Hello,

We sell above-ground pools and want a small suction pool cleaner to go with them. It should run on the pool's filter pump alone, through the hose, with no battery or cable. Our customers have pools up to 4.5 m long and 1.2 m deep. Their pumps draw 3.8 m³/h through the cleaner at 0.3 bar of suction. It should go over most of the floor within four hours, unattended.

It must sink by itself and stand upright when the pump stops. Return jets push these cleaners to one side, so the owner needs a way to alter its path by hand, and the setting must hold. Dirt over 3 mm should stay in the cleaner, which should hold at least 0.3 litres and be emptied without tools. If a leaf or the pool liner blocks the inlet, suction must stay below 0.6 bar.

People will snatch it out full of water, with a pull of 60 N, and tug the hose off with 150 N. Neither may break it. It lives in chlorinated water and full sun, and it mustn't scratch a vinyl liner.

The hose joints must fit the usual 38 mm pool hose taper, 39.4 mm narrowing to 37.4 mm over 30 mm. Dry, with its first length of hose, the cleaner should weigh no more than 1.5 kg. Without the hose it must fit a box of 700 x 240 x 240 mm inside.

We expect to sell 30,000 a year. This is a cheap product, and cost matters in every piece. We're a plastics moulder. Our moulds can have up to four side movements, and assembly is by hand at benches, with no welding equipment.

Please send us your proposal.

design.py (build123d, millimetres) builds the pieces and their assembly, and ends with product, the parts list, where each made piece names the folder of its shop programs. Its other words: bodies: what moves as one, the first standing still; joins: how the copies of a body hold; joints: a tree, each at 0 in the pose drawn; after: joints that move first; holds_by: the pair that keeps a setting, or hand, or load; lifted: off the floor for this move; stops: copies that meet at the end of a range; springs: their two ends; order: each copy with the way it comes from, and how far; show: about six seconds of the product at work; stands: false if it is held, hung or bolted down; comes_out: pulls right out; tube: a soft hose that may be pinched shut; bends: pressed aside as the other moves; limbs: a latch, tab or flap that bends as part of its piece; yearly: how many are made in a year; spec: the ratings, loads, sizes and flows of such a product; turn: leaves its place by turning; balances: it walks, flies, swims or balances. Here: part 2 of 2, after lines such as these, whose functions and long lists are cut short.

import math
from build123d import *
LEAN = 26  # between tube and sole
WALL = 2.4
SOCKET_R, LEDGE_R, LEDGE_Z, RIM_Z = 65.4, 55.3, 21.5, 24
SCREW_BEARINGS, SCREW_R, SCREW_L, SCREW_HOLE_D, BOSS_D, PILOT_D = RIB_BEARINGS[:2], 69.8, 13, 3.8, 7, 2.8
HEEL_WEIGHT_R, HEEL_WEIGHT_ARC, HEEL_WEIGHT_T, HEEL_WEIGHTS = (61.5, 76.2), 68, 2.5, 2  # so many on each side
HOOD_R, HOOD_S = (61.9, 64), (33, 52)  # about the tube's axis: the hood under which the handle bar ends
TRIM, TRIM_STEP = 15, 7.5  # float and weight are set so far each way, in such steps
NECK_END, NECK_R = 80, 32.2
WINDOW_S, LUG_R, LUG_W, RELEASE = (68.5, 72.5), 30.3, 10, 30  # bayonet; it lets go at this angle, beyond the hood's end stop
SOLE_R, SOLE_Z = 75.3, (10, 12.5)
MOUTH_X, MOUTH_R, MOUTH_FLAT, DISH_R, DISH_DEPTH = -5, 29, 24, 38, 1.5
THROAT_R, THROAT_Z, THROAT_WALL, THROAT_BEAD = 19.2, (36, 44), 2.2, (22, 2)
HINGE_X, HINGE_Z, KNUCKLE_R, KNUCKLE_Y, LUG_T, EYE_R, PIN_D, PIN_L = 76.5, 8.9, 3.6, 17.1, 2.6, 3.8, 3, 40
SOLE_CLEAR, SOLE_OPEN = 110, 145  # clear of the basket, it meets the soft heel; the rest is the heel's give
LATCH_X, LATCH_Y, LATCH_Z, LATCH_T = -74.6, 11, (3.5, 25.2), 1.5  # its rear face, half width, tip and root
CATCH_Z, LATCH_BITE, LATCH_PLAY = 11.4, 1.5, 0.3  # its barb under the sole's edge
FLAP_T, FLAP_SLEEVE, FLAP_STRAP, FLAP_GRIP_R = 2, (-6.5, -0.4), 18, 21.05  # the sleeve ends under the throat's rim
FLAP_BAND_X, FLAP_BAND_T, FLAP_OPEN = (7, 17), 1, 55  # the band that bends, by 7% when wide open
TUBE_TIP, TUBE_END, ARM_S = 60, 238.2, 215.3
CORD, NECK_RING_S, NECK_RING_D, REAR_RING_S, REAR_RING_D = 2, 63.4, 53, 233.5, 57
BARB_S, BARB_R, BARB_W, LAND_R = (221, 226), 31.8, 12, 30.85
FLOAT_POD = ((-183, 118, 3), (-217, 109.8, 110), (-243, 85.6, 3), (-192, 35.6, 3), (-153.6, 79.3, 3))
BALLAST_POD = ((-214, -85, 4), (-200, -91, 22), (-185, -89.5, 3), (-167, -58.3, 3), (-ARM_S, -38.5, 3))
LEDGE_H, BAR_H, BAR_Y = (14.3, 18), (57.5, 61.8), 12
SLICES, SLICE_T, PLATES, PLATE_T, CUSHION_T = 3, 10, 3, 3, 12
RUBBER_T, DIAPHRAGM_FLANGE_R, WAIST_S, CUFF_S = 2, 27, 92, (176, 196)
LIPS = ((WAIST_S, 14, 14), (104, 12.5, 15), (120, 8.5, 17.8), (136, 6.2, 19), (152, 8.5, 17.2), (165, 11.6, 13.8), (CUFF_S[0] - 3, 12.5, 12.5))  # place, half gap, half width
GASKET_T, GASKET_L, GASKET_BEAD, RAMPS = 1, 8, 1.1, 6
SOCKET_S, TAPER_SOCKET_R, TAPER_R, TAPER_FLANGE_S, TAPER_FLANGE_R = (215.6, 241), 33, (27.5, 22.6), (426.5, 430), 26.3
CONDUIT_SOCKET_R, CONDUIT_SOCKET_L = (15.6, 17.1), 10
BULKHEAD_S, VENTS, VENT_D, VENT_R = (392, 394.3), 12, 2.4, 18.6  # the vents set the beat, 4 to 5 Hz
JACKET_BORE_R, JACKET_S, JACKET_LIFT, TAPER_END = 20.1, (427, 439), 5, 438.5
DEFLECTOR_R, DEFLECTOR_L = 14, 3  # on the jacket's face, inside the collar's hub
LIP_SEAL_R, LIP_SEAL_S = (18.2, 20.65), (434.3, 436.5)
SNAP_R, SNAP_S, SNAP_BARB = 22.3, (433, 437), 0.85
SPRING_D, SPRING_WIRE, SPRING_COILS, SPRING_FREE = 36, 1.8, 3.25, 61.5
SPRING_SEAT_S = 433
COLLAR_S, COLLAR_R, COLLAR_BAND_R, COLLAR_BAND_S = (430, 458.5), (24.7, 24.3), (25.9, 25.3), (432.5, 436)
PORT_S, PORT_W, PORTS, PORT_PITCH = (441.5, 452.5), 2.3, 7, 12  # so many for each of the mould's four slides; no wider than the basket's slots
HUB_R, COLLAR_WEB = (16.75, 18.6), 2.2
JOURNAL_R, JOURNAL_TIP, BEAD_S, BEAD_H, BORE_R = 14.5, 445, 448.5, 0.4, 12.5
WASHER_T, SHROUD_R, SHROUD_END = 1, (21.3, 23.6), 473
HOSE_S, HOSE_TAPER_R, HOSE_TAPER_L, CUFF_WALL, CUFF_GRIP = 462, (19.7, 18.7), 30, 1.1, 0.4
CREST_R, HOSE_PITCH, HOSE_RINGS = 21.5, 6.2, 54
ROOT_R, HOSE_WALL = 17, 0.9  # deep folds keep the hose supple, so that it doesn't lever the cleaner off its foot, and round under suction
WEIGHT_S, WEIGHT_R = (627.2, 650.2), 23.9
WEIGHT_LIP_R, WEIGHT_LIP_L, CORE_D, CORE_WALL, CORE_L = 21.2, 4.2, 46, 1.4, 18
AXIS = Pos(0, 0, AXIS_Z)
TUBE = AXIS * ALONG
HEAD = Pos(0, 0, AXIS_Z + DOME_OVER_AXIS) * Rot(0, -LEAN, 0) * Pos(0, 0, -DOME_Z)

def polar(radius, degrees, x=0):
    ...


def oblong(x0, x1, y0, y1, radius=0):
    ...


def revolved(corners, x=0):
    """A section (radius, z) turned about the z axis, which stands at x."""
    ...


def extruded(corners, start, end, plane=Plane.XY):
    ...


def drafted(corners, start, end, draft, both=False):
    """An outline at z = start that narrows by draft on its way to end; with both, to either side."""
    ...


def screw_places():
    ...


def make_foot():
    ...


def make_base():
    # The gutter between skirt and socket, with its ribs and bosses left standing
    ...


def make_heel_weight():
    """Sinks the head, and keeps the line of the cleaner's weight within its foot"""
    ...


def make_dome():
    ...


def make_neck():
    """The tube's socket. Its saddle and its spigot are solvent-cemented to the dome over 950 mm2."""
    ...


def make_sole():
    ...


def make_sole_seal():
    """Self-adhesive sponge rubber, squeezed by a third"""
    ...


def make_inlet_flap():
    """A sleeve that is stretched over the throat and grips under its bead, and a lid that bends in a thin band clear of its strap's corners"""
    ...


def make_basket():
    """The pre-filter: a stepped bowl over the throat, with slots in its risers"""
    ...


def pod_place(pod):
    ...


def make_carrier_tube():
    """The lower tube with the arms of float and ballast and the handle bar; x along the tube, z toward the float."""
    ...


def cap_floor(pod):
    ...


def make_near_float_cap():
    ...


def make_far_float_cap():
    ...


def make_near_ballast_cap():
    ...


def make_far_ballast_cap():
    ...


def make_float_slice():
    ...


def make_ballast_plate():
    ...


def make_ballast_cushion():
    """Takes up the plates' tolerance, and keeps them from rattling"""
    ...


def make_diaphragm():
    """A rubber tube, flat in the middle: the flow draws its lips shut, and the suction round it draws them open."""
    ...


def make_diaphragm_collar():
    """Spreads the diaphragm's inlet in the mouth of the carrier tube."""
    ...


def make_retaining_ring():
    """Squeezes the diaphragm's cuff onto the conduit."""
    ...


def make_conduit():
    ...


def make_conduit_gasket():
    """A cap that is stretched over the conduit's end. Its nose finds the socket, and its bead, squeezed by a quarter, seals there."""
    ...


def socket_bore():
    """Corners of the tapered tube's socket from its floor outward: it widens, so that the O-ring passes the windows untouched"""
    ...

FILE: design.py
def make_tapered_tube():
    (s0, s1), (f0, f1), (b0, b1) = SOCKET_S, TAPER_FLANGE_S, BULKHEAD_S
    (seat, wall), mouth = CONDUIT_SOCKET_R, b0 - CONDUIT_SOCKET_L
    with BuildPart() as taper:
        add(revolved([
            (LAND_R + 0.8, s0), (TAPER_SOCKET_R, s0, 0.5), (TAPER_SOCKET_R, s1 - 0.3, 1.2), (TAPER_R[0], s1, 0.8), (TAPER_R[1], f0 - 0.2, 0.6),
            (TAPER_FLANGE_R, f0, 0.5), (TAPER_FLANGE_R, f1 - 0.15, 0.5), (SNAP_R, f1), (SNAP_R, TAPER_END - 0.8), (SNAP_R - 0.5, TAPER_END),
            # The jacket's bore, and the bulkhead with the conduit's socket
            (JACKET_BORE_R + 0.5, TAPER_END), (JACKET_BORE_R + 0.1, TAPER_END - 0.6), (JACKET_BORE_R - 0.3, b1), (BORE_R, b1), (BORE_R, b0), (seat - 0.05, b0), (seat + 0.05, mouth + 1.8),
            (seat + 0.7, mouth), (wall - 0.1, mouth), (wall + 0.05, b0), (TAPER_R[1] - 1.4, b0), (TAPER_R[0] - WALL, TUBE_END + 0.3, 0.8),
            *socket_bore(),
        ]))
        # Vents bring the hose's suction to the chamber round the diaphragm; ribs guide the spring and stop the jacket
        with Locations((0, 0, b0)), PolarLocations(VENT_R, VENTS, 180 / VENTS):
            Cylinder(VENT_D / 2, 6, mode=Mode.SUBTRACT)
        with PolarLocations(0, 3):
            add(drafted(oblong(SPRING_D / 2 + 0.6, JACKET_BORE_R + 1, -1.2, 1.2), b1, JACKET_S[0] - JACKET_LIFT, 0.6))
        # Ramps lead the conduit's gasket into the socket from wherever it lies
        with PolarLocations(0, RAMPS):
            ramp = extruded([(seat + 0.25, mouth + 1.6), (seat + 0.3, mouth - 0.5), (TAPER_R[1] - 0.2, b0 - 30), (TAPER_R[1] - 0.6, b0 + 0.5), (seat + 0.6, b0 + 0.5)], -2, 2, Plane.XZ)
            add(ramp & drafted(oblong(0, 30, -0.75, 0.75), b0 + 1, b0 - 31, 0.6))
        # Two barbs hold the swivel collar
        barbs = revolved([(SNAP_R - 1, SNAP_S[0]), (SNAP_R + SNAP_BARB, SNAP_S[0] + 0.05), (SNAP_R + SNAP_BARB, SNAP_S[0] + 1), (SNAP_R - 0.2, SNAP_S[1]), (SNAP_R - 1, SNAP_S[1])])
        add(barbs & extruded(oblong(-40, 40, -BARB_W / 2, BARB_W / 2), f1, TAPER_END))
        add(extruded(oblong(-40, 40, -BARB_W / 2 - 0.2, BARB_W / 2 + 0.2), BARB_S[0] - 0.1, BARB_S[1] + 0.5), mode=Mode.SUBTRACT)
    return taper.part


def make_regulator_jacket():
    """Slides in the tapered tube and shuts the collar's gallery; pool water pushes it off its seat"""
    (s0, s1), (g0, g1), skirt, root = JACKET_S, LIP_SEAL_S, JACKET_BORE_R - 0.1, LIP_SEAL_R[0]
    with BuildPart() as jacket:
        add(revolved([
            # The deflector turns the water that passes the seat toward the hose, so that it holds the jacket open
            (DEFLECTOR_R + 1, s1), (DEFLECTOR_R, s1 + 1), (DEFLECTOR_R - 0.1, s1 + DEFLECTOR_L), (BORE_R, s1 + DEFLECTOR_L), (BORE_R + 0.1, s1 - 2),
            (root - 2.4, s1 - 2), (root - 2.3, SPRING_SEAT_S), (skirt - 1.5, SPRING_SEAT_S), (skirt - 1.35, s0), (skirt - 0.4, s0), (skirt - 0.15, s0 + 0.5),
            (skirt - 0.05, g0), (root, g0), (root, g1), (skirt, g1), (skirt, s1 - 0.6), (skirt - 0.6, s1),
        ]))
    return jacket.part


def make_jacket_seal():
    """A lip seal, open toward the gallery, so that pool water presses its lip on the bore"""
    (root, tip), s0, s1 = LIP_SEAL_R, LIP_SEAL_S[0] + 0.1, LIP_SEAL_S[1] - 0.1
    with BuildPart() as seal:
        add(revolved([(root, s0), (tip - 1, s0), (tip, s1 - 0.2), (tip - 0.55, s1), (root + 1.2, s0 + 1), (root + 0.7, s0 + 1), (root + 0.55, s1), (root, s1)]))
    return seal.part


def make_regulator_spring():
    with BuildPart() as spring:
        with BuildSketch():
            Circle(SPRING_D / 2)
            Circle(SPRING_D / 2 - SPRING_WIRE, mode=Mode.SUBTRACT)
        extrude(amount=SPRING_SEAT_S - BULKHEAD_S[1])
    return spring.part


def port_cutters(aim):
    """The ports round the bearing aim; their walls run that way."""
    places = [polar(COLLAR_R[0] - 1, (k - (PORTS - 1) / 2) * PORT_PITCH) for k in range(PORTS)]
    gallery = revolved(oblong(0, HUB_R[1] + 2, *COLLAR_S))
    return [Rot(0, 0, aim) * extruded(oblong(y - PORT_W * x / COLLAR_R[0] / 2, y + PORT_W * x / COLLAR_R[0] / 2, *PORT_S, 0.5), 0, 30, Plane.YZ) - gallery for x, y in places]


def collar_window(reach=30):
    """For a barb of the tapered tube"""
    return extruded(oblong(-BARB_W / 2 - 0.2, BARB_W / 2 + 0.2, SNAP_S[0] - 0.1, SNAP_S[1] + 0.2), SNAP_R - 2, reach, Plane.YZ)


def make_swivel_collar():
    (s0, s1), bore, web = COLLAR_S, SNAP_R + 0.15, COLLAR_S[1] - COLLAR_WEB
    with BuildPart() as collar:
        add(revolved([
            (bore + 0.6, s0), (COLLAR_BAND_R[0], s0), (COLLAR_BAND_R[0] - 0.05, COLLAR_BAND_S[0]), (COLLAR_BAND_R[1], COLLAR_BAND_S[0]),
            (COLLAR_BAND_R[1] - 0.05, COLLAR_BAND_S[1]), (COLLAR_R[0], COLLAR_BAND_S[1]), (COLLAR_R[1], s1, 0.8),
            # The swivel's bearing, the hub whose end is the regulator's seat, and the gallery round it
            (JOURNAL_R + 0.7, s1), (JOURNAL_R + 0.25, s1 - 0.4), (JOURNAL_R + 0.25, web), (HUB_R[0] - 0.1, web), (HUB_R[0] + 0.1, JACKET_S[1]), (HUB_R[0] + 0.6, JACKET_S[1]),
            (HUB_R[1] - 0.1, JACKET_S[1] + 1.2), (HUB_R[1] + 0.1, web, 0.6), (bore - 0.3, web, 0.6), (bore - 0.05, TAPER_END), (bore + 0.05, s0 + 0.8),
        ]))
        add([port for aim in (0, 90, 180, 270) for port in port_cutters(aim)], mode=Mode.SUBTRACT)
        with PolarLocations(0, 2):
            add(collar_window(), mode=Mode.SUBTRACT)
    return collar.part


def ring_catch(radius, play):
    """Corners of the bearing ring's bead, or of its groove: square against the hose's pull, with a ramp to go on"""
    return [(radius, BEAD_S + play), (radius - BEAD_H, BEAD_S + play, 0.2), (radius - BEAD_H, BEAD_S + 1.2), (radius, BEAD_S + 3)]


def make_hose_spigot():
    face, tip = COLLAR_S[1] + WASHER_T, HOSE_S + HOSE_TAPER_L
    with BuildPart() as spigot:
        add(revolved([
            (BORE_R + 0.25, JOURNAL_TIP), (JOURNAL_R - 0.7, JOURNAL_TIP), (JOURNAL_R, BEAD_S - 0.7), *ring_catch(JOURNAL_R, 0), (JOURNAL_R, face),
            (SHROUD_R[1], face, 0.6), (SHROUD_R[1] - 0.22, SHROUD_END, 0.4), (SHROUD_R[0] + 0.15, SHROUD_END), (SHROUD_R[0], HOSE_S),
            # The taper of 38 mm pool hose
            (HOSE_TAPER_R[0], HOSE_S), (HOSE_TAPER_R[1], tip, 0.7), (HOSE_TAPER_R[1] - 1.6, tip), (HOSE_TAPER_R[1] - 1.9, HOSE_S, 1), (BORE_R, HOSE_S),
        ]))
    return spigot.part


def make_bearing_ring():
    """Snaps onto the spigot's journal, runs in the collar's hub and keeps the spigot in"""
    bore, outer, end = JOURNAL_R + 0.03, HUB_R[0] - 0.3, COLLAR_S[1] - COLLAR_WEB - 0.3
    with BuildPart() as bearing:
        add(revolved([(bore + 0.05, JOURNAL_TIP + 1), (outer + 0.1, JOURNAL_TIP + 1), (outer, end, 0.5), (bore + 0.5, end), (bore + 0.05, end - 1), *ring_catch(bore, 0.05)[::-1]]))
    return bearing.part


def make_thrust_washer():
    with BuildPart() as washer:
        with BuildSketch():
            Circle(SHROUD_R[0])
            Circle(JOURNAL_R + 0.2, mode=Mode.SUBTRACT)
        extrude(amount=WASHER_T)
    return washer.part


def hose_rows(wall=0):
    """Places along the hose and its radius there, outside; with a wall, inside."""
    thicker = (CUFF_WALL - HOSE_WALL) * bool(wall)  # the plain ends are stretched less than the folds
    cuff = [radius - CUFF_GRIP + CUFF_WALL - thicker for radius in HOSE_TAPER_R]
    first, run_out = HOSE_S + HOSE_TAPER_L + 1, HOSE_TAPER_R[0] + 0.2
    rows = [(HOSE_S, cuff[0]), (first - 1, cuff[1])]
    for k in range(HOSE_RINGS):
        middle, shift = first + (k + 0.5) * HOSE_PITCH, 0.8 * wall
        rows += [(middle - 2.3 + shift, ROOT_R if k else run_out), (middle - 1.25 + shift, CREST_R), (middle + 1.25 - shift, CREST_R), (middle + 2.3 - shift, ROOT_R if k < HOSE_RINGS - 1 else run_out)]
    last = first + HOSE_RINGS * HOSE_PITCH + 1
    rows += [(last, HOSE_TAPER_R[0] - thicker), (last + HOSE_TAPER_L, HOSE_TAPER_R[1] - thicker)]
    return [(place, radius - wall) for place, radius in rows]


def make_hose():
    """The leading section: a cuff, ring corrugations, and the male end for the next section."""
    with BuildPart() as hose:
        with BuildSketch(Plane.XZ):
            Polygon(*[(radius, place) for place, radius in hose_rows() + hose_rows(HOSE_WALL)[::-1]], align=None)
        revolve(axis=Axis.Z)
    return hose.part


def make_hose_weight_core():
    """25 g in water: it cancels the lift of the hose that rises from the cleaner"""
    with BuildPart() as core:
        with BuildSketch():
            Circle(CORE_D / 2)
            Circle(CORE_D / 2 - CORE_WALL, mode=Mode.SUBTRACT)
        extrude(amount=CORE_L)
    return core.part


def make_hose_weight():
    """A skin moulded over the steel core. Its lip lies in a groove of the hose, and rides on long ramps to the next when it is slid by hand."""
    bore, length, lip = CORE_D / 2 - CORE_WALL, WEIGHT_S[1] - WEIGHT_S[0], WEIGHT_LIP_L
    with BuildPart() as weight:
        add(revolved([
            (bore + 0.1, 0), (WEIGHT_R + 0.15, 0), (WEIGHT_R - 0.05, length, 0.6), (bore + 0.4, length), (bore, lip + CORE_L), (CORE_D / 2, lip + CORE_L), (CORE_D / 2, lip), (bore, lip),
            (WEIGHT_LIP_R, lip / 2 + 0.1), (WEIGHT_LIP_R, lip / 2 - 0.1),
        ]))
    return weight.part


# ---------------------------------------------------------------- Standard parts
def make_screw():
    with BuildPart() as screw:
        add(revolved([(0, -SCREW_L), (0.35, -SCREW_L), (1.75, 2.8 - SCREW_L), (1.75, 0), (3.3, 0), (3.3, 2.9, 1.2), (0, 2.9)]))
        with BuildSketch(Plane.XY.offset(2.9)):
            Rectangle(3.6, 0.8)
            Rectangle(0.8, 3.6)
        extrude(amount=-1.5, mode=Mode.SUBTRACT)
    return screw.part


def make_hinge_pin():
    """ISO 8742: three grooves along its middle third raise ridges, which bite into the sole's knuckle."""
    radius, third = PIN_D / 2, PIN_L / 3
    with BuildPart() as pin:
        add(revolved([
            (0, 0), (radius - 0.3, 0), (radius, 0.3), (radius, third), (radius + 0.05, third + 0.5), (radius + 0.05, 2 * third - 0.5), (radius, 2 * third),
            (radius, PIN_L - 0.3), (radius - 0.3, PIN_L), (0, PIN_L),
        ]))
        with PolarLocations(radius, 3):
            add(extruded([(-0.3, 0), (0.2, -0.25), (0.2, 0.25)], third, 2 * third), mode=Mode.SUBTRACT)
    return pin.part


def o_ring(bore):
    with BuildPart() as seal:
        Torus((bore + CORD) / 2, CORD / 2)
    return seal.part


def make_neck_o_ring():
    return o_ring(NECK_RING_D)


def make_tube_o_ring():
    return o_ring(REAR_RING_D)


if __name__ == "__main__":
    screw, heel_weight, float_slice, plate, cushion = make_screw(), make_heel_weight(), make_float_slice(), make_ballast_plate(), make_ballast_cushion()
    HEEL_PLACES = [Rot(0, 0, way * sum(SCREW_BEARINGS) / 2) * Pos(0, 0, LEDGE_Z - (k + 1) * HEEL_WEIGHT_T) for k in range(HEEL_WEIGHTS) for way in (1, -1)]
    FLOAT, BALLAST = AXIS * pod_place(FLOAT_POD), AXIS * pod_place(BALLAST_POD)
    assembly = Compound(children=[
        HEAD * make_base(),  # Base-1
        HEAD * make_dome(),  # Dome-1
        TUBE * make_neck(),  # Neck-1
        HEAD * make_foot(),  # Foot-1
        *[HEAD * place * heel_weight for place in HEEL_PLACES],  # Heel weight
        *[HEAD * Pos(x, y, LEDGE_Z - HEEL_WEIGHTS * HEEL_WEIGHT_T) * Rot(180, 0, 0) * screw for x, y in screw_places()],  # Screw
        HEAD * make_basket(),  # Basket-1
        HEAD * make_sole(),  # Sole-1
        HEAD * Pos(0, 0, SOLE_Z[1]) * make_sole_seal(),  # Sole seal-1
        HEAD * Pos(MOUTH_X, 0, THROAT_Z[1]) * make_inlet_flap(),  # Inlet flap-1
        HEAD * Pos(HINGE_X, PIN_L / 2, HINGE_Z) * Rot(90, 0, 0) * make_hinge_pin(),  # Hinge pin-1
        AXIS * make_carrier_tube(),  # Carrier tube-1
        FLOAT * make_near_float_cap(),  # Near float cap-1
        FLOAT * make_far_float_cap(),  # Far float cap-1
        *[FLOAT * Pos(0, 0, (k - SLICES / 2) * SLICE_T) * float_slice for k in range(SLICES)],  # Float slice
        BALLAST * make_near_ballast_cap(),  # Near ballast cap-1
        BALLAST * make_far_ballast_cap(),  # Far ballast cap-1
        *[BALLAST * Pos(0, 0, (k - PLATES / 2) * PLATE_T) * plate for k in range(PLATES)],  # Ballast plate
        *[BALLAST * Pos(0, 0, z) * cushion for z in (-cap_floor(BALLAST_POD), PLATES * PLATE_T / 2)],  # Ballast cushion
        TUBE * Pos(0, 0, NECK_RING_S) * make_neck_o_ring(),  # Neck O-ring-1
        TUBE * Pos(0, 0, REAR_RING_S) * make_tube_o_ring(),  # Tube O-ring-1
        TUBE * make_diaphragm(),  # Diaphragm-1
        TUBE * make_diaphragm_collar(),  # Diaphragm collar-1
        TUBE * make_retaining_ring(),  # Retaining ring-1
        TUBE * Pos(0, 0, CUFF_S[0]) * make_conduit(),  # Conduit-1
        TUBE * make_conduit_gasket(),  # Conduit gasket-1
        TUBE * make_tapered_tube(),  # Tapered tube-1
        TUBE * Pos(0, 0, BULKHEAD_S[1]) * make_regulator_spring(),  # Regulator spring-1
        TUBE * make_regulator_jacket(),  # Regulator jacket-1
        TUBE * make_jacket_seal(),  # Jacket seal-1
        TUBE * make_swivel_collar(),  # Swivel collar-1
        TUBE * Pos(0, 0, COLLAR_S[1]) * make_thrust_washer(),  # Thrust washer-1
        TUBE * make_hose_spigot(),  # Hose spigot-1
        TUBE * make_bearing_ring(),  # Bearing ring-1
        TUBE * make_hose(),  # Hose-1
        TUBE * Pos(0, 0, WEIGHT_S[0]) * make_hose_weight(),  # Hose weight-1
        TUBE * Pos(0, 0, WEIGHT_S[0] + WEIGHT_LIP_L) * make_hose_weight_core(),  # Hose weight core-1
    ])


def on(place, x, y, z):
    """A point of the head or the tube, in the product's frame."""
    return [round(value, 3) for value in (place * Pos(x, y, z)).position]


def copies(name, count):
    return [f"{name}-{k + 1}" for k in range(count)]


def made(folder, material, finish, **more):
    return {"folder": folder, "material": material, "finish": finish, **more}


UP = [-math.sin(math.radians(LEAN)), 0, math.cos(math.radians(LEAN))]  # square to the sole
DOWN, HOSEWARD, HEADWARD, NEAR, FAR = [-value for value in UP], [-1, 0, 0], [1, 0, 0], [0, -1, 0], [0, 1, 0]
GREY, TURQUOISE, PALE, WHITE = "#4a4a4f plastic", "#2fd0cf plastic", "#c9c9cb plastic", "white plastic"
SCREWS = len(screw_places())
LATCH_FREE = 9  # degrees by which the latch lets go
BAR_ROOT_S, BAR_SET, BAR_DOWN = 130, 1.2, 2.3  # degrees by which the bar is pressed: a little to set the trim, and right down to pass the end stop
TRIM_END = TRIM + 0.6  # pressed, the tongue goes a little past the last notch before it meets the end stop
OUTLET = on(TUBE, 0, 0, hose_rows()[-1][0] - 5)
LIP_SHUT = 7  # degrees by which each lip of the diaphragm closes


def pulse(swivel):
    return [{"move": {"upper lip": LIP_SHUT, "lower lip": LIP_SHUT, "flap": 30, "swivel": swivel - 45}, "seconds": 0.25}, {"move": {"upper lip": 0, "lower lip": 0, "flap": FLAP_OPEN, "swivel": swivel}, "seconds": 0.25}]


# The pool's pump, through the hose, is the only supply: there is no motor, cable, board or sensor.
product = {
    "name": "Suction pool cleaner",
    "yearly": 30000,
    "pieces": {
        "Base": made("base", "ASA", "#58585d plastic"),
        "Dome": made("dome", "ASA", GREY),
        "Neck": made("neck", "ASA", "#3f3f44 plastic"),
        "Foot": made("foot", "TPU", TURQUOISE),
        "Heel weight": made("heel_weight", "stainless steel 316", "stainless steel"),
        "Screw": {"bought": f"TAPPING 3.5x{SCREW_L}", "material": "stainless steel 316", "finish": "stainless steel"},
        "Basket": made("basket", "PP", WHITE),
        "Sole": made("sole", "ASA", GREY),
        "Sole seal": made("sole_seal", "foam", "black rubber"),
        "Inlet flap": made("inlet_flap", "silicone", "black rubber"),
        "Hinge pin": {"bought": f"grooved pin ISO 8742 {PIN_D} x {PIN_L}", "material": "stainless steel 316", "finish": "stainless steel"},
        "Carrier tube": made("carrier_tube", "ASA", GREY),
        "Near float cap": made("near_float_cap", "ASA", TURQUOISE),
        "Far float cap": made("far_float_cap", "ASA", TURQUOISE),
        "Float slice": made("float_slice", "foam", WHITE),
        "Near ballast cap": made("near_ballast_cap", "ASA", TURQUOISE),
        "Far ballast cap": made("far_ballast_cap", "ASA", TURQUOISE),
        "Ballast plate": made("ballast_plate", "stainless steel 316", "stainless steel"),
        "Ballast cushion": made("ballast_cushion", "foam", WHITE),
        "Neck O-ring": {"bought": f"ORING {NECK_RING_D}x{CORD}", "material": "rubber EPDM", "finish": "black rubber"},
        "Tube O-ring": {"bought": f"ORING {REAR_RING_D}x{CORD}", "material": "rubber EPDM", "finish": "black rubber"},
        "Diaphragm": made("diaphragm", "silicone", "#e0c98a plastic"),
        "Diaphragm collar": made("diaphragm_collar", "PP", WHITE),
        "Retaining ring": made("retaining_ring", "PP", WHITE),
        "Conduit": made("conduit", "PP", PALE),
        "Conduit gasket": made("conduit_gasket", "silicone", "black rubber"),
        "Tapered tube": made("tapered_tube", "ASA", GREY),
        "Regulator spring": made("regulator_spring", "stainless steel 316", "stainless steel"),
        "Regulator jacket": made("regulator_jacket", "PVC", "black plastic"),
        "Jacket seal": made("jacket_seal", "silicone", "black rubber"),
        "Swivel collar": made("swivel_collar", "ASA", PALE),
        "Thrust washer": made("thrust_washer", "PP", PALE),
        "Hose spigot": made("hose_spigot", "PVC", "#a9a9ac plastic"),
        "Bearing ring": made("bearing_ring", "PVC", WHITE),
        "Hose": made("hose", "LDPE", PALE, flexible=True),
        "Hose weight": made("hose_weight", "PP", WHITE),
        "Hose weight core": made("hose_weight_core", "stainless steel 316", "stainless steel"),
    },
    "bodies": {
        "head": ["Base-1", "Dome-1", "Neck-1", "Foot-1", *copies("Heel weight", 2 * HEEL_WEIGHTS), *copies("Screw", SCREWS)],
        "sole": ["Sole-1", "Sole seal-1", "Inlet flap-1", "Hinge pin-1"],
        "basket": ["Basket-1"],
        "tube": [
            "Carrier tube-1", "Near float cap-1", "Far float cap-1", *copies("Float slice", SLICES), "Near ballast cap-1", "Far ballast cap-1", *copies("Ballast plate", PLATES),
            *copies("Ballast cushion", 2), "Neck O-ring-1", "Tube O-ring-1", "Diaphragm-1", "Diaphragm collar-1", "Retaining ring-1",
            "Conduit-1", "Conduit gasket-1", "Tapered tube-1", "Regulator spring-1", "Swivel collar-1",
        ],
        "jacket": ["Regulator jacket-1", "Jacket seal-1"],
        "hose": ["Hose spigot-1", "Bearing ring-1", "Thrust washer-1", "Hose-1", "Hose weight-1", "Hose weight core-1"],
    },
    "joins": [
        ["Dome-1", "Base-1", "glue"],  # solvent cement, in the groove and up the socket
        ["Neck-1", "Dome-1", "glue"],  # solvent cement, on the saddle and round the spigot
        ["Foot-1", "Base-1", "snap"],
        ["Hinge pin-1", "Sole-1", "press"],
        ["Sole seal-1", "Sole-1", "glue"],  # its self-adhesive back
        ["Inlet flap-1", "Sole-1", "press"],  # stretched on, and caught under the bead
        *[[f"{side} {pod} cap-1", "Carrier tube-1", "snap"] for side in ("Near", "Far") for pod in ("float", "ballast")],
        ["Diaphragm-1", "Carrier tube-1", "press"],
        ["Diaphragm collar-1", "Diaphragm-1", "press"],
        ["Conduit-1", "Diaphragm-1", "press"],
        ["Retaining ring-1", "Diaphragm-1", "press"],
        ["Conduit gasket-1", "Conduit-1", "press"],
        ["Conduit gasket-1", "Tapered tube-1", "press"],
        ["Tapered tube-1", "Carrier tube-1", "snap"],
        ["Swivel collar-1", "Tapered tube-1", "snap"],
        ["Bearing ring-1", "Hose spigot-1", "snap"],
        ["Hose-1", "Hose spigot-1", "press"],
        ["Hose weight-1", "Hose weight core-1", "overmould"],
        ["Hose weight-1", "Hose-1", "snap"],
    ],
    "joints": [
        # The bar's tongue locks float and weight in a notch of the hood. Only with the bar held right down does the tube turn past the end stop, to where it can be drawn out.
        {"name": "trim", "type": "hinge", "on": "head", "moves": "tube", "at": on(TUBE, 0, 0, NECK_END), "axis": HOSEWARD, "range": [-TRIM_END, TRIM_END],
         "after": {"bar": BAR_SET}, "holds_by": ["Carrier tube-1", "Dome-1"]},
        {"name": "regulator", "type": "slide", "on": "tube", "moves": "jacket", "at": on(TUBE, 0, 0, JACKET_S[1]), "axis": HEADWARD, "range": [0, JACKET_LIFT]},
        {"name": "swivel", "type": "hinge", "on": "tube", "moves": "hose", "at": on(TUBE, 0, 0, COLLAR_S[1]), "axis": HOSEWARD, "holds_by": "load"},
        # Shut, the sole lies on the latch's barb; let go, it is swung by hand
        {"name": "sole", "type": "hinge", "on": "head", "moves": "sole", "at": on(HEAD, HINGE_X, 0, HINGE_Z), "axis": NEAR, "range": [0, SOLE_OPEN],
         "after": {"latch": LATCH_FREE}, "holds_by": "hand", "lifted": True},
        # No hand holds it in use: the shut sole keeps the basket in, and with the sole open it drops into the hand
        {"name": "basket", "type": "slide", "on": "head", "moves": "basket", "at": on(HEAD, 0, 0, LEDGE_Z), "axis": DOWN, "range": [0, 90],
         "after": {"latch": LATCH_FREE, "sole": SOLE_CLEAR}, "comes_out": True, "holds_by": "hand", "lifted": True},
    ],
    "stops": [
        *[{"joint": "trim", "at": end, "between": ["bar", "Dome-1"]} for end in (-TRIM_END, TRIM_END)],
        {"joint": "regulator", "at": 0, "between": ["Regulator jacket-1", "Swivel collar-1"]},
        {"joint": "regulator", "at": JACKET_LIFT, "between": ["Regulator jacket-1", "Tapered tube-1"]},
        {"joint": "sole", "at": 0, "between": ["Sole seal-1", "Base-1"]},
        {"joint": "sole", "at": SOLE_OPEN, "between": ["Sole-1", "Foot-1"]},
        {"joint": "basket", "at": 0, "between": ["Basket-1", "Base-1"]},
    ],
    "limbs": [
        {"name": "latch", "of": "Base-1", "box": [[LATCH_X - 3, -LATCH_Y - 1, 0], [LATCH_X + 3, LATCH_Y + 1, LATCH_Z[1] - 2]],
         "at": on(HEAD, LATCH_X - LATCH_T / 2, 0, LATCH_Z[1] - 2), "axis": FAR, "range": [0, LATCH_FREE]},
        {"name": "bar", "of": "Carrier tube-1", "box": [[-BAR_ROOT_S, -BAR_Y - 3, BAR_H[0] - 2], [-HOOD_S[0], BAR_Y + 3, BAR_H[1] + 2]],
         "at": on(AXIS, -BAR_ROOT_S, 0, sum(BAR_H) / 2), "axis": FAR, "range": [0, BAR_DOWN]},
        {"name": "flap", "of": "Inlet flap-1", "box": [[-25, -25, FLAP_SLEEVE[1] / 2], [sum(FLAP_BAND_X) / 2, 25, FLAP_T + 1]],
         "at": on(HEAD, MOUTH_X + sum(FLAP_BAND_X) / 2, 0, THROAT_Z[1] + FLAP_BAND_T / 2), "axis": FAR, "range": [0, FLAP_OPEN]},
        # The flow bends the whole flat of the diaphragm shut
        {"name": "upper lip", "of": "Diaphragm-1", "box": [[3, -12, WAIST_S + 2], [20, 12, LIPS[4][0]]], "at": on(TUBE, LIPS[0][1], 0, WAIST_S + 2), "axis": NEAR, "range": [0, LIP_SHUT]},
        {"name": "lower lip", "of": "Diaphragm-1", "box": [[-20, -12, WAIST_S + 2], [-3, 12, LIPS[4][0]]], "at": on(TUBE, -LIPS[0][1], 0, WAIST_S + 2), "axis": FAR, "range": [0, LIP_SHUT]},
    ],
    "bends": [["Jacket seal-1", "Tapered tube-1"]],
    "springs": [{"copy": "Regulator spring-1", "from": ["tube", on(TUBE, 0, 0, BULKHEAD_S[1])], "to": ["jacket", on(TUBE, 0, 0, SPRING_SEAT_S)]}],
    "order": [
        {"put": ["Base-1"]},
        {"group": "dome", "steps": [{"put": ["Dome-1"]}, {"put": ["Neck-1"], "from": HOSEWARD, "travel": 20}]},
        {"put": ["@dome"], "from": UP, "travel": 50},
        *[{"put": [name], "from": DOWN, "travel": 25} for name in copies("Heel weight", 2 * HEEL_WEIGHTS)],
        {"put": copies("Screw", SCREWS), "from": DOWN, "travel": 30},
        {"put": ["Basket-1"], "from": DOWN, "travel": 95},
        {"group": "door", "steps": [{"put": ["Sole-1"]}, {"put": ["Sole seal-1"], "from": UP, "travel": 40}, {"put": ["Inlet flap-1"], "from": UP, "travel": 15}]},
        # The door goes straight in while the latch springs aside
        {"put": ["@door"], "path": [[(LATCH_BITE + 0.05) * value for value in (UP[2], 0, -UP[0])], [55 * value for value in DOWN]]},
        # The pin lies below the skirt, so with the foot off a flat ram presses it flush, and a punch drives it out
        {"put": ["Hinge pin-1"], "from": NEAR, "travel": 120},
        {"put": ["Foot-1"], "from": DOWN, "travel": 25},
        {"group": "valve", "steps": [
            {"put": ["Diaphragm-1"]},
            {"put": ["Conduit-1"], "from": HOSEWARD, "travel": 30},
            {"put": ["Retaining ring-1"], "from": HOSEWARD, "travel": 215},
            {"put": ["Conduit gasket-1"], "from": HOSEWARD, "travel": 10},
        ]},
        {"group": "swivel", "steps": [
            {"put": ["Hose spigot-1"]},
            {"put": ["Thrust washer-1"], "from": HEADWARD, "travel": 20},
            {"put": ["Swivel collar-1"], "from": HEADWARD, "travel": 20},
            {"put": ["Bearing ring-1"], "from": HEADWARD, "travel": 30},
        ]},
        {"group": "piston", "steps": [{"put": ["Regulator jacket-1"]}, {"put": ["Jacket seal-1"], "from": HOSEWARD, "travel": 8}]},
        {"group": "tube", "steps": [
            {"put": ["Carrier tube-1"]},
            {"put": ["Far float cap-1", "Far ballast cap-1"], "from": FAR, "travel": 40},
            *[{"put": [name], "from": NEAR, "travel": 50} for name in [*copies("Float slice", SLICES), "Ballast cushion-1", *copies("Ballast plate", PLATES), "Ballast cushion-2"]],
            {"put": ["Near float cap-1", "Near ballast cap-1"], "from": NEAR, "travel": 40},
            {"put": ["Neck O-ring-1"], "from": HEADWARD, "travel": 10},
            {"put": ["Tube O-ring-1"], "from": HOSEWARD, "travel": 10},
            {"put": ["Tapered tube-1"], "from": HOSEWARD, "travel": 30},
            {"put": ["@valve"], "from": HEADWARD, "travel": 360},
            {"put": ["Diaphragm collar-1"], "from": HEADWARD, "travel": 35},
            {"put": ["Regulator spring-1"], "from": HOSEWARD, "travel": 50},
            {"put": ["@piston"], "from": HOSEWARD, "travel": 20},
            {"put": ["@swivel"], "from": HOSEWARD, "travel": 20},
        ]},
        # The tongue clicks over the end stop; with the bar pressed, the tube is turned on until it stands upright
        {"put": ["@tube"], "turn": {"at": on(TUBE, 0, 0, NECK_END), "axis": HOSEWARD, "angle": RELEASE}, "from": HOSEWARD, "travel": 50},
        {"group": "weight", "steps": [{"put": ["Hose weight core-1"]}, {"put": ["Hose weight-1"], "from": HEADWARD, "travel": 25}]},
        {"group": "leader", "steps": [{"put": ["Hose-1"]}, {"put": ["@weight"], "from": HEADWARD, "travel": 195}]},
        {"put": ["@leader"], "from": HOSEWARD, "travel": 40},
    ],
    "show": [
        {"move": {"bar": BAR_SET}, "seconds": 0.2},
        {"move": {"trim": -TRIM}, "seconds": 0.4},
        {"move": {"trim": TRIM}, "seconds": 0.6},
        {"move": {"trim": 0}, "seconds": 0.4},
        {"move": {"bar": 0, "flap": FLAP_OPEN}, "seconds": 0.2},
        *pulse(90), *pulse(180), *pulse(270), *pulse(360),
        {"move": {"flap": 0, "regulator": JACKET_LIFT}, "seconds": 0.4},
        {"move": {"regulator": 0, "latch": LATCH_FREE}, "seconds": 0.4},
        {"move": {"sole": SOLE_CLEAR}, "seconds": 0.8},
        {"move": {"basket": 80}, "seconds": 0.6},
        {"move": {"basket": 0}, "seconds": 0.5},
        {"move": {"sole": 0}, "seconds": 0.7},
        {"move": {"latch": 0}, "seconds": 0.2},
    ],
    "stands": False,
    "balances": True,  # it hops along the floor, kept upright by its float and ballast
    "spec": {
        "grams": 1200,
        # 3.8 cubic metres an hour. The 0.3 bar are suction, not pressure; the narrowest ways are the basket's slots and the regulator's gap
        "flows": [
            {"of": "water", "bar": 0.3, "in": on(HEAD, MOUTH_X, 0, SOLE_Z[1]), "out": OUTLET, "open": {"flap": FLAP_OPEN}, "bore": 1.5},
            {"of": "water", "bar": 0.3, "in": on(TUBE, HUB_R[1] + 2, 0, sum(PORT_S) / 2), "out": OUTLET, "open": {"regulator": JACKET_LIFT}, "shut": {"regulator": 0}, "bore": 1.5},
        ],
        "loads": [
            {"on": "Carrier tube-1", "newtons": 60, "way": [0, 0, 1], "at": on(AXIS, -95, 0, BAR_H[0])},  # snatched from the pool by its bar, full of water
            {"on": "Hose spigot-1", "newtons": 150, "way": HOSEWARD},  # the hose is pulled off
        ],
    },
}
